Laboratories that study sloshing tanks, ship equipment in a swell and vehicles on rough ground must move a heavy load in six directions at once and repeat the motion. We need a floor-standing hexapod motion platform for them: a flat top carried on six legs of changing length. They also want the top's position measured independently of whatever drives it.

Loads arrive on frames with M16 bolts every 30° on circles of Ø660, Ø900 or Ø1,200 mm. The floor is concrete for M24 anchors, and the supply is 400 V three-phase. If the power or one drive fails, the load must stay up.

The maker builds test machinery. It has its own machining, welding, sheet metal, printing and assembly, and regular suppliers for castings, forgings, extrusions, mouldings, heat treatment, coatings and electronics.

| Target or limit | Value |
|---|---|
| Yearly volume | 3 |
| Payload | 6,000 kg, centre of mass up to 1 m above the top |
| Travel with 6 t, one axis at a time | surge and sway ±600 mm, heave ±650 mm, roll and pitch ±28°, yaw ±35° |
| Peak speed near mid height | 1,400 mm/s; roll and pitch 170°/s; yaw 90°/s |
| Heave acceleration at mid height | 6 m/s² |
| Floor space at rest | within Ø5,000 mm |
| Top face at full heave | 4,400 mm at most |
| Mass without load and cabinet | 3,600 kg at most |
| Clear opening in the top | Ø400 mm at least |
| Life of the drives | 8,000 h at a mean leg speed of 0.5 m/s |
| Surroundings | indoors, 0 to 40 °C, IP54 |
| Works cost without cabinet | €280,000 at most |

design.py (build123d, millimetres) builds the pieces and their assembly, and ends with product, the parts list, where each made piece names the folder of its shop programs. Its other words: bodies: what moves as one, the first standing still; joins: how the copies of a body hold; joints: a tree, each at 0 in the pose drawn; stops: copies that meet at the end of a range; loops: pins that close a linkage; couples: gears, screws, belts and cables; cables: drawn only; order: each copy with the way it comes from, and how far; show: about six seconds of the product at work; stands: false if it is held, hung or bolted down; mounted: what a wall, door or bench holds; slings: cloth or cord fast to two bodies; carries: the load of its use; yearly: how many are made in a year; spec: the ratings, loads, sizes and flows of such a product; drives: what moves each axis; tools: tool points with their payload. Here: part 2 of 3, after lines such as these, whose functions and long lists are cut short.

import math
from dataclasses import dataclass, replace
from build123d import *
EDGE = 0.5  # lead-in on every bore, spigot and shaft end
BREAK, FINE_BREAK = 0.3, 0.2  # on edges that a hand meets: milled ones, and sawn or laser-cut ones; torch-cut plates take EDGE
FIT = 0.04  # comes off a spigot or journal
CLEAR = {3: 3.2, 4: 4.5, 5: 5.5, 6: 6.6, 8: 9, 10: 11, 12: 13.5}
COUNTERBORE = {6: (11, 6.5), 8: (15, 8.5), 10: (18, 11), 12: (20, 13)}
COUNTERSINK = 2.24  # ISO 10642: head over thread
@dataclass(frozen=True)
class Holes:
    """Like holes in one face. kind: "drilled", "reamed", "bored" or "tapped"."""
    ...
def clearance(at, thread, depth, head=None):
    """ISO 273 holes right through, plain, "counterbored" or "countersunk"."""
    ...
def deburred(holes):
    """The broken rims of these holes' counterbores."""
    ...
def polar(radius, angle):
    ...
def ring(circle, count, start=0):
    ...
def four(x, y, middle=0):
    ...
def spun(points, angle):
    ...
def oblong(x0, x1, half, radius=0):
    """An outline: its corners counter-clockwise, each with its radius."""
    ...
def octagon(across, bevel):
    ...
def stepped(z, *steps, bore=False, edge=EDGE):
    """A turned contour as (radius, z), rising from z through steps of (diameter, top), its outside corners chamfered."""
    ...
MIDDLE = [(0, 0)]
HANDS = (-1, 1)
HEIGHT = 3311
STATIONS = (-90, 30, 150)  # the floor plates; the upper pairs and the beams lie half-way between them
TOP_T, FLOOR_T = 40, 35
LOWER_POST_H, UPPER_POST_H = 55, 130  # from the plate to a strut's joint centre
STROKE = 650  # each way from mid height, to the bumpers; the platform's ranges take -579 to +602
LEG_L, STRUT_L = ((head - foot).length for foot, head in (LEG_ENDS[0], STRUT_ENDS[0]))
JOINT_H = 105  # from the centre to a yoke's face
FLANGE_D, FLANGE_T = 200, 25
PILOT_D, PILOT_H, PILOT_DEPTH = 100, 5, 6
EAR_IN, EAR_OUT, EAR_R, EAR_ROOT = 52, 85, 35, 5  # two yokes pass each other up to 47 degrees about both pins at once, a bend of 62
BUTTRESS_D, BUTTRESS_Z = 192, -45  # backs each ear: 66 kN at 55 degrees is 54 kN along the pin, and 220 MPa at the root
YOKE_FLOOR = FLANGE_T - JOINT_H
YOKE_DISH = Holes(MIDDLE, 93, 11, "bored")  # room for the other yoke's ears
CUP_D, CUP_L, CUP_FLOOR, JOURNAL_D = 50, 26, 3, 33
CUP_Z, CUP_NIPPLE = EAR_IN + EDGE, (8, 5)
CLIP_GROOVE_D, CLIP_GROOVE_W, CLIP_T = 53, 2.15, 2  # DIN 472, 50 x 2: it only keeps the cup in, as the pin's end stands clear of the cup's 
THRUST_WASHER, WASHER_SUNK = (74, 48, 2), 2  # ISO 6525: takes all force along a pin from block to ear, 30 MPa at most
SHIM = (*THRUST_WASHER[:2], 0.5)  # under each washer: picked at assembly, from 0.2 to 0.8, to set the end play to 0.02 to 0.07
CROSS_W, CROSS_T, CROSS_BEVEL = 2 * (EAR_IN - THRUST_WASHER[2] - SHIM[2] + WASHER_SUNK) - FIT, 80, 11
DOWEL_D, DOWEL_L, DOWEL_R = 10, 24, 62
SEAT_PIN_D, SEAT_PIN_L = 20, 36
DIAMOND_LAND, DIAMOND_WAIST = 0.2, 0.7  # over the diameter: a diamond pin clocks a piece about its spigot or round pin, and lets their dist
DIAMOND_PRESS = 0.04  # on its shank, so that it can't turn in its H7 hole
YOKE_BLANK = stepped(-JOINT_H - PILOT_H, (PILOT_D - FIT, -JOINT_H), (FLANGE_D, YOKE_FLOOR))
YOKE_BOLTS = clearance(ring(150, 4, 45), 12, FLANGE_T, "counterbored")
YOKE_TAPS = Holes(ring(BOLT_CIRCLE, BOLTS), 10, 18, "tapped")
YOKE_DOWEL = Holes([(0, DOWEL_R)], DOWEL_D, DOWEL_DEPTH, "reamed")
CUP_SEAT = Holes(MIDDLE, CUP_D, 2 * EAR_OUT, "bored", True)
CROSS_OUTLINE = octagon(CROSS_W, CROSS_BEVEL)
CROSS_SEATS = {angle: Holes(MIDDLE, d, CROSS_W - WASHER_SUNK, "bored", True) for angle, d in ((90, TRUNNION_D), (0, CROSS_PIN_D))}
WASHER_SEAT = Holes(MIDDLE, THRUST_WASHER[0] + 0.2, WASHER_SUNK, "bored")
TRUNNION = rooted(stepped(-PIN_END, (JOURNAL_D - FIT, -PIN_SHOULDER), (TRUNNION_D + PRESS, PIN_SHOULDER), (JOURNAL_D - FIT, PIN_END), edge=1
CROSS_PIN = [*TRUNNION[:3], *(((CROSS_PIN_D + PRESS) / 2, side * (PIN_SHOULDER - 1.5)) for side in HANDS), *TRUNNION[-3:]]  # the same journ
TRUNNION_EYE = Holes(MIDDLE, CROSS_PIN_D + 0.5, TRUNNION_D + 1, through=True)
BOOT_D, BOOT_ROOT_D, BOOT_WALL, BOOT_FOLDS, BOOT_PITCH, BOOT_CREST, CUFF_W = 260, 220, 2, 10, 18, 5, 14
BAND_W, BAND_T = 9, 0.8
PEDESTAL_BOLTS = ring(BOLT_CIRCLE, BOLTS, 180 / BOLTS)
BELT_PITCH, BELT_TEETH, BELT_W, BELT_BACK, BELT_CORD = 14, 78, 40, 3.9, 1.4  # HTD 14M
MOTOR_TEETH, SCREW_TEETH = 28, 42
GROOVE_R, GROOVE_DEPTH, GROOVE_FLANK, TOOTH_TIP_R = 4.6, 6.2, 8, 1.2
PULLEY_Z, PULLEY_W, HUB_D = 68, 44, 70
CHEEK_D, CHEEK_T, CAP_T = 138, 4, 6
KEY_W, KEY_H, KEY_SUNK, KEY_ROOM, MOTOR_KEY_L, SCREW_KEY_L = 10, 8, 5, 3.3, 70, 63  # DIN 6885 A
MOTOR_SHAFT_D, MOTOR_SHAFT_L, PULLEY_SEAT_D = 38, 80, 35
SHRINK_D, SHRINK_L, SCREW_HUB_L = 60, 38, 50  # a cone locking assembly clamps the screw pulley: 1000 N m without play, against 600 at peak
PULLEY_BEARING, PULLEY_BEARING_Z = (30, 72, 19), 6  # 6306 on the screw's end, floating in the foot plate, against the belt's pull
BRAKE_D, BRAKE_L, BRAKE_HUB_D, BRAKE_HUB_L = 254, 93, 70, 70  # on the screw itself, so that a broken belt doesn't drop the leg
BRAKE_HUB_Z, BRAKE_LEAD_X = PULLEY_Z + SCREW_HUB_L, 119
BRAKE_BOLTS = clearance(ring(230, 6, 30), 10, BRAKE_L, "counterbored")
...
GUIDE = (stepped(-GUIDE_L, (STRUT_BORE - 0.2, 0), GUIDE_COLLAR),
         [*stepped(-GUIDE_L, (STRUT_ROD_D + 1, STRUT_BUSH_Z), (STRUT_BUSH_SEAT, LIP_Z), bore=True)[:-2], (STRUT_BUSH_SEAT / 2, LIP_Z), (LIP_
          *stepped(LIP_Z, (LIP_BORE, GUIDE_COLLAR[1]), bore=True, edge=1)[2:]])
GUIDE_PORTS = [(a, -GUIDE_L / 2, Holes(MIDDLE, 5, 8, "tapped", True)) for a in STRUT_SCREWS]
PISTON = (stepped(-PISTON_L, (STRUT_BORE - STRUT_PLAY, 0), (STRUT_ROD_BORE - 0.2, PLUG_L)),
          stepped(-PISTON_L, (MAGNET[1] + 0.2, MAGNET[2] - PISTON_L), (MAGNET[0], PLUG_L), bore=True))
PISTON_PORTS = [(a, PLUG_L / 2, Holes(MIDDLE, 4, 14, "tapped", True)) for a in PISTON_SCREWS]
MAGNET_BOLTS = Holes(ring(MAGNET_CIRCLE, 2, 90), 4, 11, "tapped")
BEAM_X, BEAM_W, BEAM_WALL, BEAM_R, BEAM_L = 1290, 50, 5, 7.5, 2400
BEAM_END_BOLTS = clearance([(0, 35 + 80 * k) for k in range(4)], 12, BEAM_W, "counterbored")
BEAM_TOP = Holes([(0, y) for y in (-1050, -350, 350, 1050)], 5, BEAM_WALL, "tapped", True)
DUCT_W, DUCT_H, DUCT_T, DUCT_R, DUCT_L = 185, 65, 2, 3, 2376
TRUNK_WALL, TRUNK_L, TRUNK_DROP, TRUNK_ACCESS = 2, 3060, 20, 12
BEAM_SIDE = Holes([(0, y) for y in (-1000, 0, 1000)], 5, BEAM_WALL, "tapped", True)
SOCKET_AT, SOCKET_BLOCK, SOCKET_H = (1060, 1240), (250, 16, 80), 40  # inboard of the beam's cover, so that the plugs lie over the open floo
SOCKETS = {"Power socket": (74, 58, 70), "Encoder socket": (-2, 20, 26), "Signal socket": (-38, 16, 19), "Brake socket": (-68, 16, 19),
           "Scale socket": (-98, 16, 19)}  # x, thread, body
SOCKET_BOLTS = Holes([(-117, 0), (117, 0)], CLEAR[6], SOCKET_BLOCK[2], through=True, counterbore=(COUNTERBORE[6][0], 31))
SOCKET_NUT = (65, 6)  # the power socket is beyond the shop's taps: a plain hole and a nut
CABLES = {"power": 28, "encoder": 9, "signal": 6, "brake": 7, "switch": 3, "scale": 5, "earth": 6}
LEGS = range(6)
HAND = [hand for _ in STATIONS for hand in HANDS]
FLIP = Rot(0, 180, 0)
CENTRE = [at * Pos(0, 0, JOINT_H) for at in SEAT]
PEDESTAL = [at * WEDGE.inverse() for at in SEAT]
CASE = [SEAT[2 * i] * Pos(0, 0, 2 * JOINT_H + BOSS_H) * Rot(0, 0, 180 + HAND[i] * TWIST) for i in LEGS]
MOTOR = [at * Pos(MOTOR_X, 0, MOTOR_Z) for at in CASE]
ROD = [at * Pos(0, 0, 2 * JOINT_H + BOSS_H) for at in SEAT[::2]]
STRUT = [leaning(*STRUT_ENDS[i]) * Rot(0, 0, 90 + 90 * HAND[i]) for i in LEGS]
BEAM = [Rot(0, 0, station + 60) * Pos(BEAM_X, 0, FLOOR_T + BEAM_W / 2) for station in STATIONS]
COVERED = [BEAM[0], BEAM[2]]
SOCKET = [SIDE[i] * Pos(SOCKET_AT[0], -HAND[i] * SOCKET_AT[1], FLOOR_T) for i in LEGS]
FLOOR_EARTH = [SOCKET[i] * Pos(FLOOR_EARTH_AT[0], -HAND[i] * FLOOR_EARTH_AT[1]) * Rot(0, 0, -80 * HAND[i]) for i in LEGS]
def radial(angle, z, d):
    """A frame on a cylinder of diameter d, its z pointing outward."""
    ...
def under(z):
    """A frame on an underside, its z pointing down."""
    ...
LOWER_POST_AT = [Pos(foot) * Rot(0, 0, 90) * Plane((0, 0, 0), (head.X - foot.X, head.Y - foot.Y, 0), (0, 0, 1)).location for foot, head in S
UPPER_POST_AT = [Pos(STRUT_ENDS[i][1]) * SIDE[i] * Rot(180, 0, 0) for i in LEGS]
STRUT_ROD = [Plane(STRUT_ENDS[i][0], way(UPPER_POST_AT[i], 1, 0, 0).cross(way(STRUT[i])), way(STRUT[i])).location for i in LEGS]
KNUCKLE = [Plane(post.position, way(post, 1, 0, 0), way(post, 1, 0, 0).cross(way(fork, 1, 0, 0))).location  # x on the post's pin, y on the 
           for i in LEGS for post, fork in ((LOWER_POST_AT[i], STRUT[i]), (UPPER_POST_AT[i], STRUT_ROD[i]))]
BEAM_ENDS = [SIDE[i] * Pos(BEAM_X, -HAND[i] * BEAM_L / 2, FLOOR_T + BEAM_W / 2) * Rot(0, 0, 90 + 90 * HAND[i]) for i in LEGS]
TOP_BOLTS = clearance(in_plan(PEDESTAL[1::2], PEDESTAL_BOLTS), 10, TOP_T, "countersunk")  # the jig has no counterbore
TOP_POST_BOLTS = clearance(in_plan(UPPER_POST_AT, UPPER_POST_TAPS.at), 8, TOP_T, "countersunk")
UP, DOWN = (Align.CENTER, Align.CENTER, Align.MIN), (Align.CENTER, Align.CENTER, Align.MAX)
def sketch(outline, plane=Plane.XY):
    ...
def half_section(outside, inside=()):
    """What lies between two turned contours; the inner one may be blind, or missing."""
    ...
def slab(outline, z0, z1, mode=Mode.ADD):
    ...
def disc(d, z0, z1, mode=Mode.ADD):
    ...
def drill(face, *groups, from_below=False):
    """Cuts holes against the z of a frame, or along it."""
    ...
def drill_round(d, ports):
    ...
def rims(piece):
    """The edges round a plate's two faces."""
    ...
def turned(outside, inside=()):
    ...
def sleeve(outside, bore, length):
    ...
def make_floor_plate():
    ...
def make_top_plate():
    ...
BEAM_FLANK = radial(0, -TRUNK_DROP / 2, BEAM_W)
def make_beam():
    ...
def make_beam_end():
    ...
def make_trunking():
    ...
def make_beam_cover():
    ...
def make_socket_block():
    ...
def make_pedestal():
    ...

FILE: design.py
def ear_section(low, high, top, shelf=YOKE_FLOOR):
    """Across an ear, from its filleted root upward; on the high side the root stands on a shelf."""
    root = [(high + EAR_ROOT, YOKE_FLOOR - 1, 0), (high + EAR_ROOT, shelf, 0)] if shelf == YOKE_FLOOR else [(FLANGE_D / 2, YOKE_FLOOR - 1, 0), (FLANGE_D / 2, shelf, 0)]
    return [(low - EAR_ROOT, YOKE_FLOOR, 0), (low - EAR_ROOT, YOKE_FLOOR - 1, 0), *root,
            (high, shelf, EAR_ROOT), (high, EAR_R, top), (low, EAR_R, top), (low, YOKE_FLOOR, EAR_ROOT)]


def make_yoke():
    with BuildPart() as yoke:
        extrude(sketch(ear_section(-EAR_R, EAR_R, EAR_R), Plane.YZ), FLANGE_D / 2, dir=(1, 0, 0))
        extrude(sketch(ear_section(EAR_IN, EAR_OUT, 0, BUTTRESS_Z), Plane.XZ), FLANGE_D / 2, both=True, mode=Mode.INTERSECT)
        disc(BUTTRESS_D, -JOINT_H, 2 * EAR_R, Mode.INTERSECT)
        drill(radial(0, 0, 2 * EAR_OUT), CUP_SEAT)
        with Locations(radial(0, 0, 2 * (CUP_Z + CUP_L))):
            Cylinder(CLIP_GROOVE_D / 2, CLIP_GROOVE_W, align=UP, mode=Mode.SUBTRACT)
        mirror(about=Plane.YZ)
        revolve(half_section(YOKE_BLANK), Axis.Z)
        drill(Pos(0, 0, YOKE_FLOOR), YOKE_BOLTS, YOKE_DISH)
        drill(Pos(0, 0, -JOINT_H), YOKE_TAPS, YOKE_DOWEL, from_below=True)
    return yoke.part


def make_cross_block():
    with BuildPart() as block:
        slab(CROSS_OUTLINE, -CROSS_T / 2, CROSS_T / 2)
        for angle in (0, 90, 180, 270):
            drill(radial(angle, 0, CROSS_W), WASHER_SEAT)
            drill(radial(angle, 0, CROSS_W - 2 * WASHER_SUNK), CROSS_SEATS[angle % 180])
    return block.part


def make_trunnion():
    with BuildPart() as trunnion:
        revolve(half_section(TRUNNION), Axis.Z)
        drill(radial(0, 0, TRUNNION_EYE.depth), TRUNNION_EYE)
    return trunnion.part


def make_cross_pin():
    return turned(CROSS_PIN)


def make_needle_cup():
    """With a grease nipple in its floor, which is reached with the boot drawn back."""
    return turned(stepped(-CUP_L - CUP_NIPPLE[1], (CUP_NIPPLE[0], -CUP_L), (CUP_D + FIT, 0)), stepped(CUP_FLOOR - CUP_L, (JOURNAL_D, 0), bore=True))


def make_locking_ring():
    with BuildPart() as clip:
        disc(CLIP_GROOVE_D, 0, CLIP_T)
        with Locations((0.8, 0)):
            disc(CUP_D - 4.5, 0, CLIP_T, Mode.SUBTRACT)
        with Locations((CUP_D / 2, 0)):
            Box(12, 9, CLIP_T, align=UP, mode=Mode.SUBTRACT)
    return clip.part


def make_boot():
    """Bellows with an ear clamp round each cuff."""
    half, cuff = BOOT_FOLDS * BOOT_PITCH / 2, FLANGE_D / 2 + BOOT_WALL
    outside, inside = [(cuff, -half - CUFF_W), (cuff, -half)], [(cuff - BOOT_WALL, -half - CUFF_W), (cuff - BOOT_WALL, BOOT_WALL - half)]
    for fold in range(BOOT_FOLDS):
        z = (fold + 0.5) * BOOT_PITCH - half
        outside += [(BOOT_D / 2, z - BOOT_CREST / 2), (BOOT_D / 2, z + BOOT_CREST / 2)] + [(BOOT_ROOT_D / 2, z + BOOT_PITCH / 2)] * (fold < BOOT_FOLDS - 1)
        inside += [(BOOT_D / 2 - BOOT_WALL, z)] + [(BOOT_ROOT_D / 2 - 3 * BOOT_WALL, z + BOOT_PITCH / 2)] * (fold < BOOT_FOLDS - 1)
    outside, inside = (sorted(side + [(r, -z) for r, z in side[:2]], key=lambda p: p[1]) for side in (outside, inside))
    with BuildPart() as boot:
        with Locations(*((0, 0, side * (half + CUFF_W / 2)) for side in HANDS)):
            Cylinder(cuff + BAND_T, BAND_W)
            with Locations((0, cuff + 2)):
                Box(12, 7, BAND_W)
            Cylinder(cuff - 1, BAND_W, mode=Mode.SUBTRACT)
        revolve(half_section(outside, inside), Axis.Z)
    return boot.part


# ================================================================ drive
def make_foot_plate():
    with BuildPart() as plate:
        slab(FOOT_OUTLINE, COVER_SEAT, FOOT_T)
        slab(FOOT_SOLE, 0, COVER_SEAT)
        chamfer(rims(plate).group_by(Axis.Z)[0] + rims(plate).group_by(Axis.Z)[-1], BREAK)
        disc(FLANGE_D, -BOSS_H, 0)
        chamfer(plate.edges().group_by(Axis.Z)[0], BREAK)
        drill(Pos(0, 0, FOOT_T), *FOOT_TOP, deburred(FOOT_TOP[1]))
        drill(Pos(), FOOT_BOLTS, deburred(FOOT_BOLTS), from_below=True)
        drill(Pos(0, 0, -BOSS_H), *FOOT_UNDER, from_below=True)
    return plate.part


def make_drive_housing():
    with BuildPart() as case:
        slab(CASE_OUTLINE, 0, DECK_H)
        slab(CASE_TOWER, DECK_H, CASE_H)
        chamfer(case.edges().filter_by(lambda edge: edge.center() != Vector(CASE_STEP, 0, DECK_H)), BREAK)
        for outline, depth in CASE_POCKETS:
            slab(outline, 0, depth, Mode.SUBTRACT)
        slab(BOARD_POCKET, ROOM_H, ROOM_H + BOARD_RELIEF, Mode.SUBTRACT)
        slab(DECK_WINDOW, ROOM_H, DECK_H, Mode.SUBTRACT)
        for z in (0, DECK_H):
            chamfer(case.faces().filter_by_position(Axis.Z, z - FIT, z + FIT)[0].inner_wires().edges(), BREAK)
        drill(Pos(0, 0, CASE_H), *CASE_TOP)
        drill(Pos(0, 0, DECK_H), *DECK_HOLES)
        drill(Pos(0, 0, FOOT_T), *CASE_FOOT, from_below=True)
        drill(Pos(0, 0, COVER_SEAT), CASE_COVER, from_below=True)
    return case.part


def make_belt_cover():
    with BuildPart() as cover:
        slab(COVER_OUTLINE, 0, COVER_T)
        chamfer(rims(cover), FINE_BREAK)
        drill(Pos(0, 0, COVER_T), COVER_BOLTS, Holes([ENTRY_AT], ENTRY_D, COVER_T, through=True), Holes([GLAND_AT], GROMMET_D, COVER_T, through=True))
    return cover.part


def make_cover_gasket():
    with BuildPart() as gasket:
        slab(COVER_OUTLINE, 0, GASKET_T)
        slab(GASKET_WINDOW, 0, GASKET_T, Mode.SUBTRACT)
        drill(Pos(0, 0, GASKET_T), COVER_BOLTS)
    return gasket.part


def slot(x, y, width):
    return [(x + a, y + b, r) for a, b, r in oblong(-SLED_TRAVEL - width / 2, SLED_TRAVEL + width / 2, width / 2, width / 2)]


SLED_EDGE = radial(0, SLED_T / 2, 2 * SLED_OUTLINE[0][0])


def make_motor_plate():
    with BuildPart() as plate:
        slab(SLED_OUTLINE, 0, SLED_T)
        drill(Pos(0, 0, SLED_T), Holes(MIDDLE, SLED_BORE, SLED_T, "bored", True))
        for x, y in SLED_SLOTS:
            slab(slot(x, y, CLEAR[8]), 0, SLED_T, Mode.SUBTRACT)
            slab(slot(x, y, COUNTERBORE[8][0]), SLED_T - COUNTERBORE[8][1], SLED_T, Mode.SUBTRACT)
        drill(Pos(), SLED_BOLTS, from_below=True)
        drill(SLED_EDGE, SLED_JACK)
    return plate.part


BLOCK_FACE = radial(0, SLED_T / 2, BLOCK_SIZE[0])


def make_tension_block():
    with BuildPart() as block:
        Box(*BLOCK_SIZE, align=UP)
        drill(Pos(0, 0, BLOCK_SIZE[2]), BLOCK_BOLTS)
        drill(BLOCK_FACE, BLOCK_JACK)
    return block.part


def cut_teeth(teeth):
    gap = sketch(tooth_gap(teeth))
    with BuildSketch() as gaps:
        with PolarLocations(0, teeth):
            add(gap)
    extrude(gaps.sketch, PULLEY_W, dir=(0, 0, 1), mode=Mode.SUBTRACT)


def cut_keyway(bore, length):
    slab(oblong(0, bore / 2 + KEY_ROOM, KEY_W / 2), 0, length, Mode.SUBTRACT)


def make_screw_pulley():
    with BuildPart() as pulley:
        revolve(half_section(*SCREW_PULLEY), Axis.Z)
        cut_teeth(SCREW_TEETH)
        drill(Pos(0, 0, PULLEY_W), LIGHTENING)
    return pulley.part


def make_motor_pulley():
    with BuildPart() as pulley:
        revolve(half_section(*MOTOR_PULLEY), Axis.Z)
        cut_teeth(MOTOR_TEETH)
        cut_keyway(MOTOR_SHAFT_D, MOTOR_Z - PULLEY_Z)
    return pulley.part


def make_locking_assembly():
    """Two cones, drawn into each other by a ring of screws, and drawn as they sit when tight."""
    with BuildPart() as bush:
        revolve(half_section(stepped(0, (SHRINK_D + FIT, SHRINK_L)), stepped(0, (PULLEY_SEAT_D - FIT, SHRINK_L), bore=True)), Axis.Z)
        with PolarLocations((SHRINK_D + PULLEY_SEAT_D) / 4, 8):
            disc(10, -6, 0)
    return bush.part


def make_screw_brake():
    """Magnet, springs and friction plates, bolted under the bearing plate."""
    with BuildPart() as brake:
        revolve(half_section(stepped(-BRAKE_L, (BRAKE_D, 0), edge=1), stepped(-BRAKE_L, (BRAKE_HUB_D + 1, 0), bore=True)), Axis.Z)
        drill(Pos(0, 0, -BRAKE_L), BRAKE_BOLTS, Holes([(BRAKE_LEAD_X, 0)], CABLES["brake"] + 0.5, 12), from_below=True)
    return brake.part


def make_brake_hub():
    with BuildPart() as hub:
        revolve(half_section(stepped(0, (BRAKE_HUB_D, BRAKE_HUB_L)), stepped(0, (PULLEY_SEAT_D, BRAKE_HUB_L), bore=True, edge=0.3)), Axis.Z)
        cut_keyway(PULLEY_SEAT_D, BRAKE_HUB_L)
    return hub.part


def make_pulley_cheek():
    return turned(*CHEEK)


def make_pulley_cap():
    return turned(*PULLEY_CAP)


def belt_teeth():
    """The centre of each tooth's round tip; the first lies behind the screw."""
    big, small = pitch_radius(SCREW_TEETH), pitch_radius(MOTOR_TEETH)
    slant = math.asin((big - small) / MOTOR_X)
    wrap, run, teeth = big * (math.pi / 2 + slant), MOTOR_X * math.cos(slant), []
    for k in range(BELT_TEETH // 2 + 1):
        s = k * BELT_PITCH
        angle = math.pi - min(s, wrap) / big - max(s - wrap - run, 0) / small
        share = min(max(s - wrap, 0) / run, 1)
        radius = big + (small - big) * share - BELT_CORD - GROOVE_DEPTH + GROOVE_R
        teeth.append((MOTOR_X * share + radius * math.cos(angle), radius * math.sin(angle)))
    return teeth + [(x, -y) for x, y in teeth[1:-1]]


def make_belt():
    def loop(beyond):
        big, small = (pitch_radius(teeth) - BELT_CORD + beyond for teeth in (SCREW_TEETH, MOTOR_TEETH))
        normal = math.degrees(math.acos((big - small) / MOTOR_X))
        (ax, ay), (bx, by) = polar(big, normal), polar(small, normal)
        with BuildSketch() as face:
            with BuildLine():
                ThreePointArc((ax, ay), (-big, 0), (ax, -ay))
                Line((ax, -ay), (MOTOR_X + bx, -by))
                ThreePointArc((MOTOR_X + bx, -by), (MOTOR_X + small, 0), (MOTOR_X + bx, by))
                Line((MOTOR_X + bx, by), (ax, ay))
            make_face()
        return face.sketch

    back, face = loop(BELT_BACK), loop(0)
    with BuildPart() as belt:
        with BuildSketch():
            add(back)
            add(face, mode=Mode.SUBTRACT)
            with Locations(*belt_teeth()):
                Circle(GROOVE_R - 0.2)
        extrude(amount=BELT_W)
    return belt.part


def key_outline(length):
    return oblong(-length / 2, length / 2, KEY_W / 2, KEY_W / 2)


def make_key(length):
    with BuildPart() as key:
        slab(key_outline(length), 0, KEY_H)
    return key.part


def key_seat(shaft, z):
    return radial(0, z, shaft - 2 * KEY_SUNK)


MOTOR_KEY, SCREW_KEY = key_seat(MOTOR_SHAFT_D, -MOTOR_SHAFT_L / 2), key_seat(PULLEY_SEAT_D, BRAKE_HUB_Z + BRAKE_HUB_L / 2)
SHAFT_END, SCREW_TIP = Holes(MIDDLE, 12, 28, "tapped"), Holes(MIDDLE, 10, 22, "tapped")


def fluted(across, bevel, flutes):
    """A square with bevelled corners, and on each side these flutes: (from the middle, wide, deep), their flanks at 45 degrees."""
    half, side = across / 2, []
    for y, wide, deep in flutes:
        floor = sorted({y - wide / 2 + deep, y + wide / 2 - deep})
        side += [(half, y - wide / 2), *((half - deep, at) for at in floor), (half, y + wide / 2)]
    return [(*p, 0) for a in (0, 90, 180, 270) for p in spun([(half, bevel - half), *side, (half, half - bevel)], a)]


def make_motor():
    """Fan-cooled servo motor with brake and absolute encoder: flange, fluted jacket, terminal box with its lid, and lifting lugs."""
    half, (lug_x, lug_z), (flute_y, *flute) = MOTOR_W / 2, LUG_AT, MOTOR_FLUTE
    with BuildPart() as motor:
        disc(MOTOR_PILOT_D - FIT, -MOTOR_PILOT_H, 0)
        slab(octagon(MOTOR_NECK_W, 10), 0, MOTOR_FLANGE_T)
        slab(fluted(MOTOR_NECK_W, 10, [(side * 40, 4 * MOTOR_SEAM, MOTOR_SEAM) for side in HANDS]), MOTOR_FLANGE_T, MOTOR_NECK_L)
        with Locations(*((x, y, MOTOR_FLANGE_T) for x, y in four(MOTOR_NECK_W / 2 - 10, MOTOR_NECK_W / 2 - 10))):
            Box(52, 52, MOTOR_NECK_L, align=UP, mode=Mode.SUBTRACT)
        slab(fluted(MOTOR_W, MOTOR_BEVEL, [(-flute_y, *flute), (0, 2 * MOTOR_SEAM, MOTOR_SEAM), (flute_y, *flute)]), MOTOR_NECK_L, MOTOR_L)
        for d in range(FAN_D, 40, -24):
            disc(d, MOTOR_L - 8, MOTOR_L, Mode.SUBTRACT)
            disc(d - 14, MOTOR_L - 8, MOTOR_L - 2)
        for wide, start, end in ((BOX_W - 8, half - 10, BOX_OUT - BOX_LID), (BOX_W, BOX_OUT - BOX_LID, BOX_OUT)):
            box = [(y, BOX_Z + BOX_W / 2 + z, r) for y, z, r in oblong(-wide / 2, wide / 2, wide / 2, 10)]
            extrude(sketch(box, Plane.YZ.offset(start)), end - start, dir=(1, 0, 0))
        chamfer(motor.faces().sort_by(Axis.X)[-1].edges(), 5)
        drill(radial(0, BOX_Z + BOX_W / 2, 2 * BOX_OUT), Holes(four(BOX_W / 2 - 14, BOX_W / 2 - 14), 10, 3))
        for side in HANDS:
            with Locations((GLAND_AT[0] - MOTOR_X, side * BOX_GLAND_Y, BOX_Z - BOX_GLAND_L)):
                disc(BOX_GLAND_D, 0, BOX_GLAND_L + 8)
                disc(CABLES["power"] + 1, 0, 2 * BOX_GLAND_L, Mode.SUBTRACT)
            with BuildSketch(Plane.XZ.offset(side * half)):
                Polygon((32, lug_z - 70), (60, lug_z - 70), (lug_x + 10, lug_z - 14), (lug_x, lug_z + 10), (32, lug_z + 10), align=None)
                with Locations(LUG_AT):
                    Circle(LUG_R)
                    Circle(LUG_HOLE / 2, mode=Mode.SUBTRACT)
            extrude(amount=LUG_T, both=True)
            with BuildSketch(Plane.XZ.offset(side * (half + LUG_T))):
                with Locations(*LUG_SCREWS):
                    Circle(5)
            extrude(amount=side * 3)
        disc(90, -MOTOR_PILOT_H, 2, Mode.SUBTRACT)
        disc(ROTOR_NECK_D + 0.1, 0, ROTOR_Z[1] + 40, Mode.SUBTRACT)
        disc(ROTOR_D + 2, ROTOR_Z[0] - 0.1, ROTOR_Z[1] + 0.1, Mode.SUBTRACT)
        with Locations(*SLED_BOLTS.at):
            disc(12, 0, MOTOR_FLANGE_T, Mode.SUBTRACT)
    return motor.part


def make_rotor():
    with BuildPart() as rotor:
        revolve(half_section(stepped(-MOTOR_SHAFT_L, (MOTOR_SHAFT_D, 0), (ROTOR_NECK_D, ROTOR_Z[0]), (ROTOR_D, ROTOR_Z[1]), (ROTOR_NECK_D, ROTOR_Z[1] + 38))), Axis.Z)
        extrude(sketch(key_outline(MOTOR_KEY_L), Plane(MOTOR_KEY)), KEY_H, mode=Mode.SUBTRACT)
        drill(Pos(0, 0, -MOTOR_SHAFT_L), SHAFT_END, from_below=True)
    return rotor.part

def make_limit_board():
    with BuildPart() as board:
        slab(oblong(-BOARD_L / 2, BOARD_L / 2, BOARD_W / 2), 0, BOARD_T)
        drill(Pos(0, 0, BOARD_T), BOARD_HOLES)
    return board.part


# ================================================================ cylinder
def make_bearing_plate():
    with BuildPart() as plate:
        slab(PLATE_OUTLINE, 0, PLATE_T)
        chamfer(plate.edges().group_by(Axis.Z)[-1], BREAK)
        revolve(half_section(stepped(-PILOT_H, (PLATE_SPIGOT_D, EDGE))), Axis.Z)
        drill(Pos(0, 0, -PILOT_H), PLATE_UNDER, from_below=True)
        drill(Pos(0, 0, PLATE_T), *PLATE_TOP)
        drill(Pos(0, 0, PLATE_T - PILOT_DEPTH), *SEAL_SEAT)
    return plate.part


def make_collar():
    with BuildPart() as collar:
        revolve(half_section(*COLLAR), Axis.Z)
        drill(Pos(0, 0, COLLAR_FLANGE_T), COLLAR_BOLTS)
        drill(Pos(), TUBE_BOLTS, from_below=True)
        drill_round(COLLAR_D, COLLAR_PORTS)
    return collar.part


def make_tube():
    with BuildPart() as tube:
        revolve(half_section(*TUBE), Axis.Z)
        drill(Pos(0, 0, TUBE_L), TUBE_END)
        drill(Pos(), TUBE_FOOT, from_below=True)
        drill_round(TUBE_D, TUBE_PORTS)
    return tube.part


def make_head_cap():
    with BuildPart() as cap:
        revolve(half_section(*HEAD_CAP), Axis.Z)
        drill(Pos(0, 0, CAP_H), CAP_BOLTS)
    return cap.part


def make_guide_bush():
    with BuildPart() as bush:
        revolve(half_section(*BUSH), Axis.Z)
        drill_round(BUSH_OUT, BUSH_PORTS)
    return bush.part


def make_guide_ring():
    with BuildPart() as band:
        disc(TUBE_BORE - 0.2, 0, GUIDE_RING_W)
        disc(GUIDE_RING_BORE, 0, GUIDE_RING_W, Mode.SUBTRACT)
        slab(oblong(0, TUBE_BORE, GUIDE_RING_GAP / 2), 0, GUIDE_RING_W, Mode.SUBTRACT)
    return band.part


def make_bumper():
    """A stack of cone rings between two end rings; its outer rings show."""
    pitch, steps = (BUMPER_L - 2 * BUMPER_END) / BUMPER_RINGS, [(CARRIER_D, BUMPER_END)]
    for k in range(BUMPER_RINGS):
        gap = BUMPER_END + (k + 0.5) * pitch
        steps += [(BUMPER_D, gap - 2), (BUMPER_D - 8, gap + 2)]
    return turned(stepped(0, *steps, (BUMPER_D, BUMPER_L - BUMPER_END), (CARRIER_D, BUMPER_L), edge=0.3), stepped(0, (NUT_D + 0.2, BUMPER_L), bore=True, edge=0.3))


def make_rod():
    return turned(*ROD_TUBE)


def make_rod_stub():
    with BuildPart() as stub:
        revolve(half_section(*STUB), Axis.Z)
        drill_round(STUB_PILOT[0], STUB_LOCKS)
        drill_round(STUB_COLLAR[0], STUB_VENTS)
    return stub.part


def make_rod_flange():
    with BuildPart() as flange:
        revolve(half_section(*ROD_FLANGE), Axis.Z)
        drill(Pos(), ROD_FLANGE_BOLTS, from_below=True)
        drill(Pos(0, 0, ROD_FLANGE_T), ROD_FLANGE_DOWEL)
    return flange.part


def make_nut_carrier():
    with BuildPart() as carrier:
        revolve(half_section(*CARRIER), Axis.Z)
        drill(Pos(), NUT_BOLTS, from_below=True)
        drill_round(CARRIER_D, CARRIER_PORTS)
    return carrier.part


def make_screw_steady():
    with BuildPart() as steady:
        revolve(half_section(*STEADY), Axis.Z)
        drill(Pos(0, 0, STEADY_VENTS.depth), STEADY_VENTS)
    return steady.part


SCREW_SHOULDER = COLLAR_Z + THRUST_Z[1] + THRUST_BEARING[2]
LOCKNUT_Z = COLLAR_Z + THRUST_Z[0] - THRUST_BEARING[2]  # the face that bears
LOCKNUT_THREAD = (LOCKNUT_Z - 13, LOCKNUT_Z + 1)


def make_ball_screw():
    """With its ends machined: end journal, seat for pulley and brake, seal land, thrust journal and tip."""
    with BuildPart() as screw:
        revolve(half_section(stepped(PULLEY_BEARING_Z, (PULLEY_BEARING[0], PULLEY_BEARING_Z + PULLEY_BEARING[2]), (PULLEY_SEAT_D, BRAKE_HUB_Z + BRAKE_HUB_L),
                                     (SEAL[0], LOCKNUT_THREAD[0]), (THRUST_BEARING[0], SCREW_SHOULDER), (SCREW_D, SCREW_TOP), (TIP_SHOULDER[0], STEADY_Z),
                                     (TIP_D, STEADY_Z + TIP_L), edge=0.3)), Axis.Z)
        extrude(sketch(key_outline(SCREW_KEY_L), Plane(SCREW_KEY)), KEY_H, mode=Mode.SUBTRACT)
        drill(Pos(0, 0, STEADY_Z + TIP_L), SCREW_TIP)
    return screw.part


def make_ball_nut():
    """Its long body hangs under the flange, and carries the foot bumper."""
    end, groove, port = -NUT_FLANGE_T - NUT_TAIL, -NUT_FLANGE_T - BUMPER_L, 180
    with BuildPart() as nut:
        revolve(half_section(stepped(end, (NUT_D, groove - BUMPER_RING[2] - 0.15), (BUMPER_RING[1], groove), (NUT_D, -NUT_FLANGE_T), (CARRIER_D, 0), (NUT_D - FIT, NUT_PILOT), edge=0.3),
                             stepped(end, (SCREW_D + 0.1, NUT_PILOT), bore=True)), Axis.Z)
        drill(Pos(0, 0, -NUT_FLANGE_T), clearance(NUT_BOLTS.at, NUT_BOLTS.d, NUT_FLANGE_T, "counterbored"), from_below=True)
        drill(radial(port, -NUT_FLANGE_T / 2, CARRIER_D), Holes(MIDDLE, 5, CARRIER_D / 2))
        with BuildSketch(Plane.XZ.rotated((0, 0, port - NUT_GROOVE_ARC / 2))):
            with Locations((CARRIER_D / 2, -NUT_FLANGE_T / 2)):
                Rectangle(2 * NUT_GROOVE_DEPTH, NUT_GROOVE_W)
        revolve(axis=Axis.Z, revolution_arc=NUT_GROOVE_ARC, mode=Mode.SUBTRACT)
    return nut.part


RACE = ((33, 0), (42, THRUST_CUP_W))  # the taper roller bearing's track


def make_thrust_cup():
    return turned(stepped(0, (THRUST_BEARING[1], THRUST_CUP_W), edge=1), [(r + FIT, z) for r, z in RACE])


def make_thrust_cone():
    (r0, _), (r1, z1), low = *RACE, 2
    return turned([(r0 + (r1 - r0) * low / z1, low), (r1, z1), (r1, z1 + 3), (30, z1 + 3), (30, THRUST_BEARING[2])], stepped(low, (THRUST_BEARING[0], THRUST_BEARING[2]), bore=True))


def ball_track(gap):
    r, width = PULLEY_BEARING[0] / 2 + 7 + gap, PULLEY_BEARING[2]
    return [(r, 0), (r, width / 2 - 3), (r + 3, width / 2), (r, width / 2 + 3), (r, width)]


def make_pulley_bearing_inner():
    return turned(ball_track(0), stepped(0, PULLEY_BEARING[::2], bore=True))


def make_pulley_bearing_outer():
    return turned(stepped(0, (PULLEY_BEARING[1] - FIT / 2, PULLEY_BEARING[2]), edge=1), ball_track(FIT))  # it floats in the foot plate


def make_steady_bearing():
    bore, outside, width = STEADY_BEARING
    with BuildPart() as bearing:
        revolve(half_section(stepped(0, (outside, width)), stepped(0, (bore, width), bore=True)), Axis.Z)
        for z in (0, width - 0.5):
            with BuildSketch(Plane.XY.offset(z)):
                Circle(outside / 2 - 3)
                Circle(bore / 2 + 3, mode=Mode.SUBTRACT)
            extrude(amount=0.5, mode=Mode.SUBTRACT)
    return bearing.part


def make_lip_seal(bore, outside, width):
    return turned(stepped(0, (outside, width)), [(bore / 2 + 1.5, 0), (bore / 2, width - 2), (bore / 2, width - 1), (bore / 2 + 1, width)])


def make_locknut():
    (outside, height), thread = LOCKNUT, THRUST_BEARING[0]
    with BuildPart() as nut:
        revolve(half_section(stepped(0, (outside, height - 3), (outside - 6, height)), stepped(0, (thread, height), bore=True)), Axis.Z)
        with PolarLocations(outside / 2, 4):
            Box(5, 6, height, align=UP, mode=Mode.SUBTRACT)
    return nut.part


# ================================================================ measuring struts
def cut_fork():
    """Two ears about the origin, and the pin's seat."""
    wide = FORK_D / 2 + 1
    flank = [(FORK_R, -FORK_THROAT, 0), (wide, -FORK_THROAT, 0), (wide, 2 * FORK_R, 0)]
    around = flank + [(-y, z, r) for y, z, r in flank[::-1]] + [(-FORK_R, FORK_R, FORK_R), (FORK_R, FORK_R, FORK_R)]
    extrude(sketch(around, Plane.YZ), wide, both=True, mode=Mode.SUBTRACT)
    slab(oblong(-FORK_IN, FORK_IN, wide), -FORK_THROAT, FORK_R, Mode.SUBTRACT)
    drill(radial(0, 0, FORK_D), PIN_SEAT)


def make_lower_post():
    with BuildPart() as post:
        revolve(half_section(LOWER_POST), Axis.Z)
        cut_fork()
        drill(Pos(0, 0, -FORK_THROAT), LOWER_POST_BOLT)
        drill(Pos(0, 0, -LOWER_POST_H), LOWER_POST_DOWELS, from_below=True)
    return post.part


def make_upper_post():
    with BuildPart() as post:
        revolve(half_section(UPPER_POST), Axis.Z)
        cut_fork()
        drill(Pos(0, 0, -UPPER_POST_H), UPPER_POST_TAPS, UPPER_POST_DOWELS, from_below=True)
    return post.part


def make_strut_foot():
    with BuildPart() as foot:
        revolve(half_section(STRUT_FOOT), Axis.Z)
        cut_fork()
        drill(Pos(0, 0, -STRUT_Z - PLUG_L), CABLE_WAY, from_below=True)
        drill_round(STRUT_D, STRUT_FOOT_PORTS)
    return foot.part


def make_strut_tip():
    with BuildPart() as tip:
        revolve(half_section(STRUT_TIP), Axis.Z)
        cut_fork()
    return tip.part


def make_strut_cross():
    with BuildPart() as cross:
        Box(KNUCKLE_W, KNUCKLE_W, KNUCKLE_T)
        drill_round(KNUCKLE_W, [(angle, 0, KNUCKLE_SEAT) for angle in (0, 90)])
    return cross.part


def make_strut_tube():
    with BuildPart() as tube:
        revolve(half_section(*STRUT_TUBE), Axis.Z)
        drill_round(STRUT_D, STRUT_TUBE_PORTS + STRUT_VENT)
    return tube.part


def make_strut_rod():
    with BuildPart() as rod:
        revolve(half_section(*STRUT_ROD_TUBE), Axis.Z)
        drill_round(STRUT_ROD_D, STRUT_ROD_PORTS)
    return rod.part


def make_strut_guide():
    with BuildPart() as guide:
        revolve(half_section(*GUIDE), Axis.Z)
        drill_round(STRUT_BORE, GUIDE_PORTS)
    return guide.part


def make_strut_piston():
    with BuildPart() as piston:
        revolve(half_section(*PISTON), Axis.Z)
        drill_round(STRUT_ROD_BORE, PISTON_PORTS)
        drill(Pos(0, 0, MAGNET[2] - PISTON_L), MAGNET_BOLTS, from_below=True)
    return piston.part


def make_scale_magnet():
    with BuildPart() as magnet:
        disc(MAGNET[1], 0, MAGNET[2])
        drill(Pos(0, 0, MAGNET[2]), Holes(MIDDLE, MAGNET[0], MAGNET[2], through=True), Holes(ring(MAGNET_CIRCLE, 4), 4.3, MAGNET[2], through=True))
    return magnet.part


def make_scale():
    """About the face of its hexagon."""
    with BuildPart() as sensor:
        revolve(half_section(stepped(-SCALE_HEAD[1], (SCALE_HEAD[0], -1), SCALE_THREAD, SCALE_ROD)), Axis.Z)
        hexagon(SCALE_HEXAGON[0], -SCALE_HEXAGON[1], 0)
    return sensor.part


def make_scale_mount():
    with BuildPart() as mount:
        revolve(half_section(SCALE_MOUNT), Axis.Z)
        drill(Pos(), SCALE_SEAT, from_below=True)
        drill_round(STRUT_BORE, MOUNT_PORTS)
    return mount.part


def make_strut_bush():
    return turned(*STRUT_BUSH)


# ================================================================ small bought parts
CAP_HEAD = {3: (5.5, 2.5), 4: (7, 3), 5: (8.5, 4), 6: (10, 5), 8: (13, 6), 10: (16, 8), 12: (18, 10)}  # head and key
BUTTON_HEAD = {4: (7.6, 2.2), 5: (9.5, 2.75)}


def hexagon(across, z0, z1, mode=Mode.ADD):
    slab([(*p, 0) for p in ring(across / math.cos(math.pi / 6), 6)], z0, z1, mode)


def make_screw(standard, d, length):
    r, key = d / 2, CAP_HEAD[d][1]
    if standard == "ISO4762":
        head = [(r, 0), (CAP_HEAD[d][0] / 2, 0), (CAP_HEAD[d][0] / 2, 0.9 * d), (0.45 * CAP_HEAD[d][0], d)]
    elif standard == "ISO7380":
        (across, high), key = BUTTON_HEAD[d], key - 1
        head = [(r, 0), (across / 2, 0), (0.45 * across, 0.4 * high), (0.22 * across, high)]
    else:
        head, key = [(r, r - COUNTERSINK * r), (COUNTERSINK * r, 0)], key - 2
    with BuildPart() as screw:
        revolve(half_section([(r - 0.5, -length), (r, 0.5 - length), *head]), Axis.Z)
        hexagon(key, head[-1][1] - 0.45 * d, head[-1][1], Mode.SUBTRACT)
    return screw.part


def make_rod_screw():
    with BuildPart() as screw:
        revolve(half_section(stepped(-ROD_SCREW_L, (DOG_POINT[0], DOG_POINT[1] - ROD_SCREW_L), (8, 0))), Axis.Z)
        hexagon(4, -5, 0, Mode.SUBTRACT)
    return screw.part


def make_dowel(d, length):
    return turned(stepped(0, (d, length), edge=d / 10))


def make_diamond_pin(d, length):
    """A round shank below z = 0, which is pressed in; above it a head that is relieved along x, and bears on two lands."""
    land, waist = DIAMOND_LAND * d / 2, DIAMOND_WAIST * d / 2
    shank, head = stepped(-length / 2, (d + DIAMOND_PRESS, 0), edge=d / 10), stepped(0, (d - FIT, length / 2), edge=d / 10)
    relief = [(d, -d / 2), (d, d / 2), (land, d / 2), (waist, 0), (land, -d / 2)]
    with BuildPart() as pin:
        revolve(half_section([*shank[:2], ((d + DIAMOND_PRESS) / 2, 0), ((d - FIT) / 2, 0), *head[2:]]), Axis.Z)
        for side in HANDS:
            slab([(side * x, side * y, 0) for x, y in relief], 0, length / 2, Mode.SUBTRACT)
    return pin.part


def make_fitting(thread, thread_l, across, body, length, bore, places):
    """A gland, socket or breather: thread downward, hexagon and body upward, and a bore at each of these places."""
    with BuildPart() as fitting:
        disc(thread, -thread_l, 0)
        hexagon(across, 0, 5)
        revolve(half_section(stepped(5, (body, length), edge=1)), Axis.Z)
        with Locations(*places):
            disc(bore, -thread_l, length, Mode.SUBTRACT)
    return fitting.part


SOCKET_BACK, SOCKET_FRONT, SOCKET_THREAD_L = 50, 22, SOCKET_BLOCK[1] + 7


def make_socket(thread, body, cable):
    """Keyed panel socket with a cable gland behind it."""
    front = -SOCKET_BLOCK[1] - SOCKET_FRONT
    with BuildPart() as socket:
        revolve(half_section(stepped(front, (thread - 2, -SOCKET_THREAD_L), (thread, 0), (body, 14), (body - 4, SOCKET_BACK))), Axis.Z)
        disc(cable + 0.5, 10, SOCKET_BACK, Mode.SUBTRACT)
        disc(thread - 6, front, front + 14, Mode.SUBTRACT)
        with Locations((thread / 2 - 3, 0, front)):
            Box(2, 2, 14, align=UP)
    return socket.part


def make_thin_nut(thread, across, height):
    with BuildPart() as nut:
        hexagon(across, 0, height)
        disc(thread, 0, height, Mode.SUBTRACT)
    return nut.part


def make_flush_nipple():
    with BuildPart() as nipple:
        disc(8, -7, 0)
        hexagon(9, 0, 3)
        disc(2, -7, 3, Mode.SUBTRACT)
    return nipple.part


def make_grease_nipple(length):
    with BuildPart() as nipple:
        revolve(half_section(stepped(-7, (8, length - 9), (5, length - 5), (6.5, length), edge=0.7), stepped(-7, (2, length), bore=True, edge=0.2)), Axis.Z)
        hexagon(11, 0, length - 9)
    return nipple.part


SWITCH_OUT = 14


def make_limit_switch():
    with BuildPart() as switch:
        disc(12, (TUBE_BORE - TUBE_D) / 2 + 0.5, SWITCH_OUT)
        hexagon(17, 0, 4)
    return switch.part


def make_grommet(d, holes):
    """For a hole of this diameter in the belt cover, and these cables."""
    with BuildPart() as grommet:
        revolve(half_section(stepped(-3, (d + 8, 0), (d, COVER_T), (d + 2, COVER_T + 3), edge=0.3)), Axis.Z)
        for cable, at in holes.items():
            with Locations(at):
                disc(CABLES[cable] + 0.5, -3, COVER_T + 3, Mode.SUBTRACT)
    return grommet.part


def make_cable_tie():
    """A mount with its tie, round the encoder and earth cables."""
    loop = [(y, TIE_BASE[2] + 6 + z, r) for y, z, r in oblong(-11, 11, 6.5, 6)]
    with BuildPart() as tie:
        extrude(sketch(loop, Plane.YZ), 2.4, both=True)
        extrude(sketch([(y - math.copysign(1.2, y), z + math.copysign(1.2, TIE_BASE[2] + 6 - z), r - 1.2) for y, z, r in loop], Plane.YZ), 2.4, both=True, mode=Mode.SUBTRACT)
        Box(*TIE_BASE, align=UP)
    return tie.part


def make_earth_lug():
    eye, reach, thick = LUG_SIZE
    with BuildPart() as lug:
        slab(oblong(-eye / 2, reach - 8, eye / 2, eye / 2 - 1), 0, thick)
        extrude(sketch([(y, 4 + z, r) for y, z, r in oblong(-4, 4, 4, 3.5)], Plane.YZ.offset(reach - 12)), 12, dir=(1, 0, 0))
        disc(CLEAR[6], 0, thick, Mode.SUBTRACT)
    return lug.part


# ================================================================ where each copy stands
def each(frames, *places):
    return [frame * place for frame in frames for place in places]


def heads(face, holes, from_below=False):
    """The seats of screws in these holes."""
    sunk = holes.counterbore[1] if holes.counterbore else 0
    return [face * Pos(x, y) * (under(0) if from_below else Pos()) * Pos(0, 0, -sunk) for x, y in holes.at]


def level(z):
    return Pos(0, 0, z)


JOURNALS = (90, 270, 0, 180)  # the trunnion's two in the yoke on the pedestal, then the cross pin's in the leg's
QUARTER = Rot(0, 0, 90)
FIXED_YOKE, LEG_YOKE = QUARTER, Rot(180, 0, 0)
POST_SEATS = [seat for i in LEGS for seat in ((LOWER_POST_AT[i] * level(-LOWER_POST_H), LOWER_POST_DOWELS), (UPPER_POST_AT[i] * under(-UPPER_POST_H), UPPER_POST_DOWELS))]
STRUT_ROD_Z = STRUT_L - TIP_Z - STRUT_ROD_L
LOWER = PEDESTAL[::2]
PLATFORM = level(HEIGHT - TOP_T)
BOARD = Pos(*BOARD_AT) * under(ROOM_H)
EARTH = [at for i in LEGS for at in (CASE[i] * Pos(*EARTH_AT) * Rot(0, 0, 180 + 25 * HAND[i]) * under(ROOM_H), FLOOR_EARTH[i])]  # housing and floor plate, leg by leg
THRUST = (level(COLLAR_Z + THRUST_Z[1]), under(COLLAR_Z + THRUST_Z[0]))

AT = {
    "Floor plate": [Rot(0, 0, station) for station in STATIONS],
    "Beam": BEAM,
    "Beam end": BEAM_ENDS,
    "Beam screw": each(BEAM_ENDS, *heads(level(BEAM_W / 2), BEAM_END_BOLTS)),
    "Trunking": each(COVERED, Pos(BEAM_W, 0, -TRUNK_DROP)),
    "Trunking screw": each(COVERED, *heads(BEAM_FLANK * level(TRUNK_WALL), BEAM_SIDE)),
    "Beam cover": each(COVERED, level(BEAM_W / 2)),
    "Beam cover screw": each(COVERED, *heads(level(BEAM_W / 2 + DUCT_T), BEAM_TOP)),
    "Socket block": SOCKET,
    "Socket block screw": each(SOCKET, *heads(level(SOCKET_BLOCK[2]), SOCKET_BOLTS)),
    **{name: [SOCKET[i] * Pos(x, 0, SOCKET_H) * radial(-90 * HAND[i], 0, SOCKET_BLOCK[1]) for i in LEGS] for name, (x, _, _) in SOCKETS.items()},
    "Socket nut": [SOCKET[i] * Pos(SOCKETS["Power socket"][0], 0, SOCKET_H) * radial(90 * HAND[i], 0, SOCKET_BLOCK[1]) for i in LEGS],
    "Earth lug": EARTH,
    "Earth screw": each(EARTH, level(LUG_SIZE[2])),
    "Top plate": [PLATFORM],
    "Top screw": heads(level(HEIGHT), TOP_BOLTS),
    "Floor screw": each(LOWER, *(Pos(x, y) * under(-FLOOR_T) for x, y in PEDESTAL_BOLTS[::2])),
    # universal joints, lower and upper by turns
    "Pedestal": PEDESTAL,
    "Pedestal pin": each(PEDESTAL, level(-SEAT_PIN_L / 2)),
    "Pedestal dowel": each(PEDESTAL, Pos(-DOWEL_R, 0) * under(0)),
    "Yoke": each(CENTRE, FIXED_YOKE, LEG_YOKE),
    "Yoke dowel": each(CENTRE, *(yoke * Pos(0, DOWEL_R) * under(-JOINT_H) * QUARTER for yoke in (FIXED_YOKE, LEG_YOKE))),
    "Yoke screw": each(CENTRE, *heads(level(YOKE_FLOOR), YOKE_BOLTS)),
    "Cross block": CENTRE,
    "Cross shim": each(CENTRE, *(radial(a, 0, CROSS_W - 2 * WASHER_SUNK) for a in JOURNALS)),
    "Thrust washer": each(CENTRE, *(radial(a, 0, CROSS_W - 2 * WASHER_SUNK) * level(SHIM[2]) for a in JOURNALS)),
    "Trunnion": each(CENTRE, Rot(90, 0, 0)),
    "Cross pin": each(CENTRE, Rot(0, 90, 0)),

    "Needle cup": each(CENTRE, *(radial(a, 0, 2 * CUP_Z) * FLIP for a in JOURNALS)),
    "Locking ring": each(CENTRE, *(radial(a, 0, 2 * (CUP_Z + CUP_L)) for a in JOURNALS)),
    "Boot": CENTRE,
    # drives
    "Foot plate": CASE,
    "Foot yoke screw": [CASE[i] * Pos(x, y, FOOT_T - COUNTERBORE[10][1]) for i in LEGS for x, y in FOOT_YOKE_BOLTS[HAND[i]]],
    "Foot dowel": each(CASE, Pos(*FOOT_DOWELS.at[0], FOOT_T - DOWEL_L / 2)),
    "Foot diamond pin": each(CASE, Pos(*FOOT_DOWELS.at[1], FOOT_T) * QUARTER),
    "Foot screw": each(CASE, *heads(Pos(), FOOT_BOLTS, True)),
    "Drive housing": CASE,
    "Belt cover": [CASE[i] * (Pos() if HAND[i] > 0 else under(COVER_T)) for i in LEGS],
    "Cover gasket": each(CASE, level(COVER_T - GASKET_SQUEEZE / 2)),
    "Cover screw": each(CASE, *heads(Pos(), COVER_BOLTS, True)),
    "Cable entry": [CASE[i] * Pos(ENTRY_AT[0], HAND[i] * ENTRY_AT[1]) for i in LEGS],
    "Power grommet": [CASE[i] * Pos(GLAND_AT[0], HAND[i] * GLAND_AT[1]) for i in LEGS],
    "Cable tie": [CASE[i] * Pos(TIE_AT[0], -HAND[i] * TIE_AT[1], TIE_AT[2]) * Rot(-90 * HAND[i], 0, 0) for i in LEGS],
    "Motor": MOTOR,
    "Rotor": MOTOR,
    "Motor plate": each(MOTOR, level(-SLED_T)),
    "Motor screw": each(MOTOR, *heads(level(-SLED_T), SLED_BOLTS, True)),
    "Motor plate screw": each(MOTOR, *(Pos(x, y, -COUNTERBORE[8][1]) for x, y in SLED_SLOTS)),
    "Tension block": each(CASE, Pos(BLOCK_X, 0, DECK_H)),
    "Tension block screw": each(CASE, *heads(Pos(BLOCK_X, 0, DECK_H + BLOCK_SIZE[2]), BLOCK_BOLTS)),
    "Jack screw": each(CASE, Pos(BLOCK_X, 0, DECK_H) * BLOCK_FACE),
    "Motor key": each(MOTOR, MOTOR_KEY),
    "Motor pulley": each(CASE, Pos(MOTOR_X, 0, PULLEY_Z)),
    "Pulley cheek": each(CASE, Pos(MOTOR_X, 0, PULLEY_Z + PULLEY_W)),
    "Pulley cap": each(CASE, Pos(MOTOR_X, 0, PULLEY_Z)),
    "Pulley screw": each(CASE, Pos(MOTOR_X, 0) * under(PULLEY_Z - CAP_T)),
    "Screw key": each(CASE, SCREW_KEY),
    "Screw pulley": each(CASE, level(PULLEY_Z)),
    "Locking assembly": each(CASE, level(PULLEY_Z)),
    "Screw brake": each(CASE, level(CASE_H - PILOT_H)),
    "Brake hub": each(CASE, level(BRAKE_HUB_Z)),
    "Brake screw": each(CASE, *heads(level(CASE_H - PILOT_H - BRAKE_L), BRAKE_BOLTS, True)),
    "Belt": each(CASE, level(PULLEY_Z + (PULLEY_W - BELT_W) / 2)),
    "Pulley bearing inner": each(CASE, level(PULLEY_BEARING_Z)),
    "Pulley bearing outer": each(CASE, level(PULLEY_BEARING_Z)),
    "Limit board": each(CASE, BOARD),
    "Board screw": each(CASE, *heads(BOARD * level(BOARD_T), BOARD_HOLES)),
    "Power gland": [CASE[i] * Pos(*DECK_GLANDS.at[HAND[i] > 0], DECK_H) * Rot(0, 0, 90) for i in LEGS],
    "Encoder gland": [CASE[i] * Pos(*DECK_GLANDS.at[HAND[i] < 0], DECK_H) * Rot(0, 0, 90) for i in LEGS],
    "Gland nut": each(each(CASE, *heads(level(ROOM_H), DECK_GLANDS, True)), Rot(0, 0, 90)),
    "Switch gland": each(CASE, Pos(*DECK_SWITCH_GLAND.at[0], DECK_H) * Rot(0, 0, 90)),
    # cylinders
    "Bearing plate": each(CASE, level(CASE_H)),
    "Bearing plate screw": each(CASE, *heads(level(COLLAR_Z), PLATE_BOLTS)),
    "Shaft seal": each(CASE, level(COLLAR_Z - PILOT_DEPTH - SEAL[2])),
    "Collar": each(CASE, level(COLLAR_Z)),
    "Collar screw": each(CASE, *heads(level(COLLAR_Z + COLLAR_FLANGE_T), COLLAR_BOLTS)),
    "Collar nipple": each(CASE, radial(180, COLLAR_Z + COLLAR_PORT_Z, COLLAR_D)),
    "Breather": each(CASE, radial(0, COLLAR_Z + BREATHER_Z, COLLAR_D)),
    "Thrust bearing cup": each(CASE, *THRUST),
    "Thrust bearing cone": each(CASE, *THRUST),
    "Thrust locknut": each(CASE, under(LOCKNUT_Z)),
    "Tube": each(CASE, level(TUBE_Z)),
    "Tube screw": each(CASE, *heads(level(COLLAR_Z), TUBE_BOLTS, True)),
    "Tube nipple": each(CASE, radial(180, TUBE_NIPPLE_Z, TUBE_D)),
    "Head nipple": each(CASE, radial(180, HEAD_NIPPLE_Z, TUBE_D)),
    "Limit switch": each(CASE, *(radial(SWITCH_SIDE, z, TUBE_D) for z in SWITCH_Z)),
    "Slowdown switch": each(CASE, *(radial(SWITCH_SIDE, z, TUBE_D) for z in SLOWDOWN_Z)),
    "Guide bush": each(CASE, level(BUSH_Z)),
    "Head cap": each(CASE, level(TUBE_TOP)),
    "Head screw": each(CASE, *heads(level(TUBE_TOP + CAP_H), CAP_BOLTS)),
    "Wiper": each(CASE, level(TUBE_TOP + CAP_H - WIPER[2])),
    "Ball screw": CASE,
    "Screw steady": each(CASE, level(STEADY_Z)),
    "Steady bearing": each(CASE, level(STEADY_Z), level(STEADY_Z + TIP_L - STEADY_BEARING[2])),
    "Steady washer": each(CASE, level(STEADY_Z + TIP_L)),
    "Steady screw": each(CASE, level(STEADY_Z + TIP_L + STEADY_WASHER[2])),
    "Ball nut": each(CASE, level(CARRIER_Z)),
    "Nut screw": each(CASE, *heads(level(CARRIER_Z - NUT_FLANGE_T + COUNTERBORE[NUT_BOLTS.d][1]), NUT_BOLTS, True)),
    "Nut carrier": each(CASE, level(CARRIER_Z)),
    "Guide ring": each(CASE, *(level(CARRIER_Z + z + 0.1) for z in GUIDE_RING_Z)),
    "Foot bumper": each(CASE, level(TUBE_Z + STROKE)),
    "Bumper ring": each(CASE, under(TUBE_Z + STROKE)),
    "Head bumper": each(CASE, level(STUB_Z)),
    "Rod stub": each(CASE, level(STUB_Z)),
    "Rod": each(CASE, level(ROD_Z)),
    "Rod screw": each(CASE, *(radial(a, CARRIER_Z + ROD_SCREW_Z, GUIDE_RING_BORE - 0.4) for a in ROD_SCREWS)),
    "Rod flange": each(ROD, level(ROD_TOP)),
    "Rod flange screw": each(ROD, *heads(level(ROD_TOP), ROD_FLANGE_BOLTS, True)),
    # struts
    "Lower post": LOWER_POST_AT,
    "Lower post screw": each(LOWER_POST_AT, *heads(level(-FORK_THROAT), LOWER_POST_BOLT)),
    "Upper post": UPPER_POST_AT,
    "Upper post screw": heads(level(HEIGHT), TOP_POST_BOLTS),
    "Post dowel": [seat * Pos(*holes.at[0], -POST_DOWEL[1] / 2) for seat, holes in POST_SEATS],
    "Post diamond pin": [seat * Pos(*holes.at[1]) * QUARTER for seat, holes in POST_SEATS],
    "Strut cross": KNUCKLE,
    "Strut pin": each(KNUCKLE, radial(0, 0, -PIN_L)),
    "Strut stub": each(KNUCKLE, *(radial(a, 0, PIN_D + 2) for a in (90, 270))),
    "Strut foot": each(STRUT, FLIP),
    "Strut gland": each(STRUT, radial(90, STRUT_GLAND_Z, STRUT_D)),
    "Scale": each(STRUT, level(SCALE_Z)),
    "Scale mount": each(STRUT, level(SCALE_Z)),
    "Strut tube": each(STRUT, level(STRUT_Z)),
    "Strut screw": each(STRUT, *(radial(a, STRUT_Z + z, STRUT_D) for a, z, _ in STRUT_TUBE_PORTS)),
    "Strut guide": each(STRUT, level(STRUT_TOP)),
    "Strut bush": each(STRUT, level(STRUT_TOP + STRUT_BUSH_Z)),
    "Strut rod": each(STRUT_ROD, level(STRUT_ROD_Z)),
    "Strut piston": each(STRUT_ROD, level(STRUT_ROD_Z)),
    "Piston screw": each(STRUT_ROD, *(radial(a, STRUT_ROD_Z + z, STRUT_ROD_D) for a, z, _ in STRUT_ROD_PORTS)),
    "Scale magnet": each(STRUT_ROD, level(STRUT_ROD_Z - PISTON_L)),
    "Magnet screw": each(STRUT_ROD, *heads(level(STRUT_ROD_Z - PISTON_L), MAGNET_BOLTS, True)),
    "Strut tip": each(STRUT_ROD, level(STRUT_L)),
}
# Cap screws are class 12.9 and countersunk ones 10.9; the magnet's are stainless. All go in with threadlocker, but for the earth screws and those in acetal.
SCREWS = {
    "Beam screw": ("ISO4762", 12, 55), "Trunking screw": ("ISO7380", 5, 8), "Beam cover screw": ("ISO7380", 5, 8), "Socket block screw": ("ISO4762", 6, 60),
    "Top screw": ("ISO10642", 10, 55), "Floor screw": ("ISO10642", 10, 50), "Yoke screw": ("ISO4762", 12, 30), "Foot yoke screw": ("ISO4762", 10, 45),
    "Foot screw": ("ISO4762", 12, 30), "Cover screw": ("ISO7380", 5, 12), "Motor screw": ("ISO10642", 12, 30), "Motor plate screw": ("ISO4762", 8, 20),
    "Tension block screw": ("ISO4762", 6, 30), "Jack screw": ("ISO4762", 8, 35), "Pulley screw": ("ISO4762", 12, 30), "Board screw": ("ISO4762", 3, 8),
    "Bearing plate screw": ("ISO4762", 12, 45), "Collar screw": ("ISO4762", 10, 35), "Head screw": ("ISO4762", 5, 40), "Steady screw": ("ISO4762", 10, 20),
    "Nut screw": ("ISO4762", 6, 25), "Tube screw": ("ISO4762", 6, 60), "Rod flange screw": ("ISO10642", 10, 35), "Lower post screw": ("ISO4762", 10, 35),
    "Upper post screw": ("ISO10642", 8, 55), "Strut screw": ("ISO7380", 5, 8), "Piston screw": ("ISO7380", 4, 12), "Magnet screw": ("ISO7380", 4, 16),
    "Earth screw": ("ISO4762", 6, 16), "Brake screw": ("ISO4762", 10, 100),
}
DOWELS = {"Pedestal pin": (SEAT_PIN_D, SEAT_PIN_L), "Foot dowel": (DOWEL_D, DOWEL_L), "Strut pin": (PIN_D, PIN_L), "Strut stub": (PIN_D, SHORT_PIN_L), "Post dowel": POST_DOWEL}
DIAMOND_PINS = {"Pedestal dowel": (DOWEL_D, DOWEL_L), "Yoke dowel": (DOWEL_D, DOWEL_L), "Foot diamond pin": (DOWEL_D, DOWEL_L), "Post diamond pin": POST_DOWEL}
FITTINGS = {  # thread, its length, hexagon, body, height, bore, its places
    "Power gland": (GLAND_THREAD, DECK_T + GLAND_NUT[1] + 2, GLAND_NUT[0], 44, 36, CABLES["power"] + 0.5, MIDDLE),
    "Encoder gland": (GLAND_THREAD, DECK_T + GLAND_NUT[1] + 2, GLAND_NUT[0], 44, 36, CABLES["encoder"] + 0.5, MIDDLE),
    "Switch gland": (16, 8, 19, 18, 22, CABLES["switch"] + 0.5, SWITCH_LEADS),
    "Strut gland": (12, 8, 15, 14, 18, CABLES["scale"] + 0.5, MIDDLE),
    "Breather": (BREATHER_D, 10, 29, 27, 14, 18, MIDDLE),
}


def placed(name, piece):
    return [at * piece for at in AT[name]]


if __name__ == "__main__":
    assembly = Compound(children=[
        *placed("Floor plate", make_floor_plate()),  # Floor plate
        *placed("Beam", make_beam()),  # Beam
        *placed("Beam end", make_beam_end()),  # Beam end
        *placed("Beam screw", make_screw(*SCREWS["Beam screw"])),  # Beam screw
        *placed("Trunking", make_trunking()),  # Trunking
        *placed("Trunking screw", make_screw(*SCREWS["Trunking screw"])),  # Trunking screw
        *placed("Beam cover", make_beam_cover()),  # Beam cover
        *placed("Beam cover screw", make_screw(*SCREWS["Beam cover screw"])),  # Beam cover screw
        *placed("Socket block", make_socket_block()),  # Socket block
        *placed("Socket block screw", make_screw(*SCREWS["Socket block screw"])),  # Socket block screw
        *placed("Power socket", make_socket(*SOCKETS["Power socket"][1:], CABLES["power"])),  # Power socket
        *placed("Encoder socket", make_socket(*SOCKETS["Encoder socket"][1:], CABLES["encoder"])),  # Encoder socket
        *placed("Signal socket", make_socket(*SOCKETS["Signal socket"][1:], CABLES["signal"])),  # Signal socket
        *placed("Brake socket", make_socket(*SOCKETS["Brake socket"][1:], CABLES["brake"])),  # Brake socket
        *placed("Scale socket", make_socket(*SOCKETS["Scale socket"][1:], CABLES["scale"])),  # Scale socket
        *placed("Socket nut", make_thin_nut(SOCKETS["Power socket"][1], *SOCKET_NUT)),  # Socket nut
        *placed("Earth lug", make_earth_lug()),  # Earth lug
        *placed("Earth screw", make_screw(*SCREWS["Earth screw"])),  # Earth screw
        *placed("Top plate", make_top_plate()),  # Top plate
        *placed("Top screw", make_screw(*SCREWS["Top screw"])),  # Top screw
        *placed("Floor screw", make_screw(*SCREWS["Floor screw"])),  # Floor screw
        *placed("Pedestal", make_pedestal()),  # Pedestal
        *placed("Pedestal pin", make_dowel(*DOWELS["Pedestal pin"])),  # Pedestal pin
        *placed("Pedestal dowel", make_diamond_pin(*DIAMOND_PINS["Pedestal dowel"])),  # Pedestal dowel
        *placed("Yoke", make_yoke()),  # Yoke
        *placed("Yoke dowel", make_diamond_pin(*DIAMOND_PINS["Yoke dowel"])),  # Yoke dowel
        *placed("Yoke screw", make_screw(*SCREWS["Yoke screw"])),  # Yoke screw
        *placed("Cross block", make_cross_block()),  # Cross block
        *placed("Cross shim", sleeve(*SHIM)),  # Cross shim
        *placed("Thrust washer", sleeve(*THRUST_WASHER)),  # Thrust washer
        *placed("Trunnion", make_trunnion()),  # Trunnion
        *placed("Cross pin", make_cross_pin()),  # Cross pin
        *placed("Needle cup", make_needle_cup()),  # Needle cup
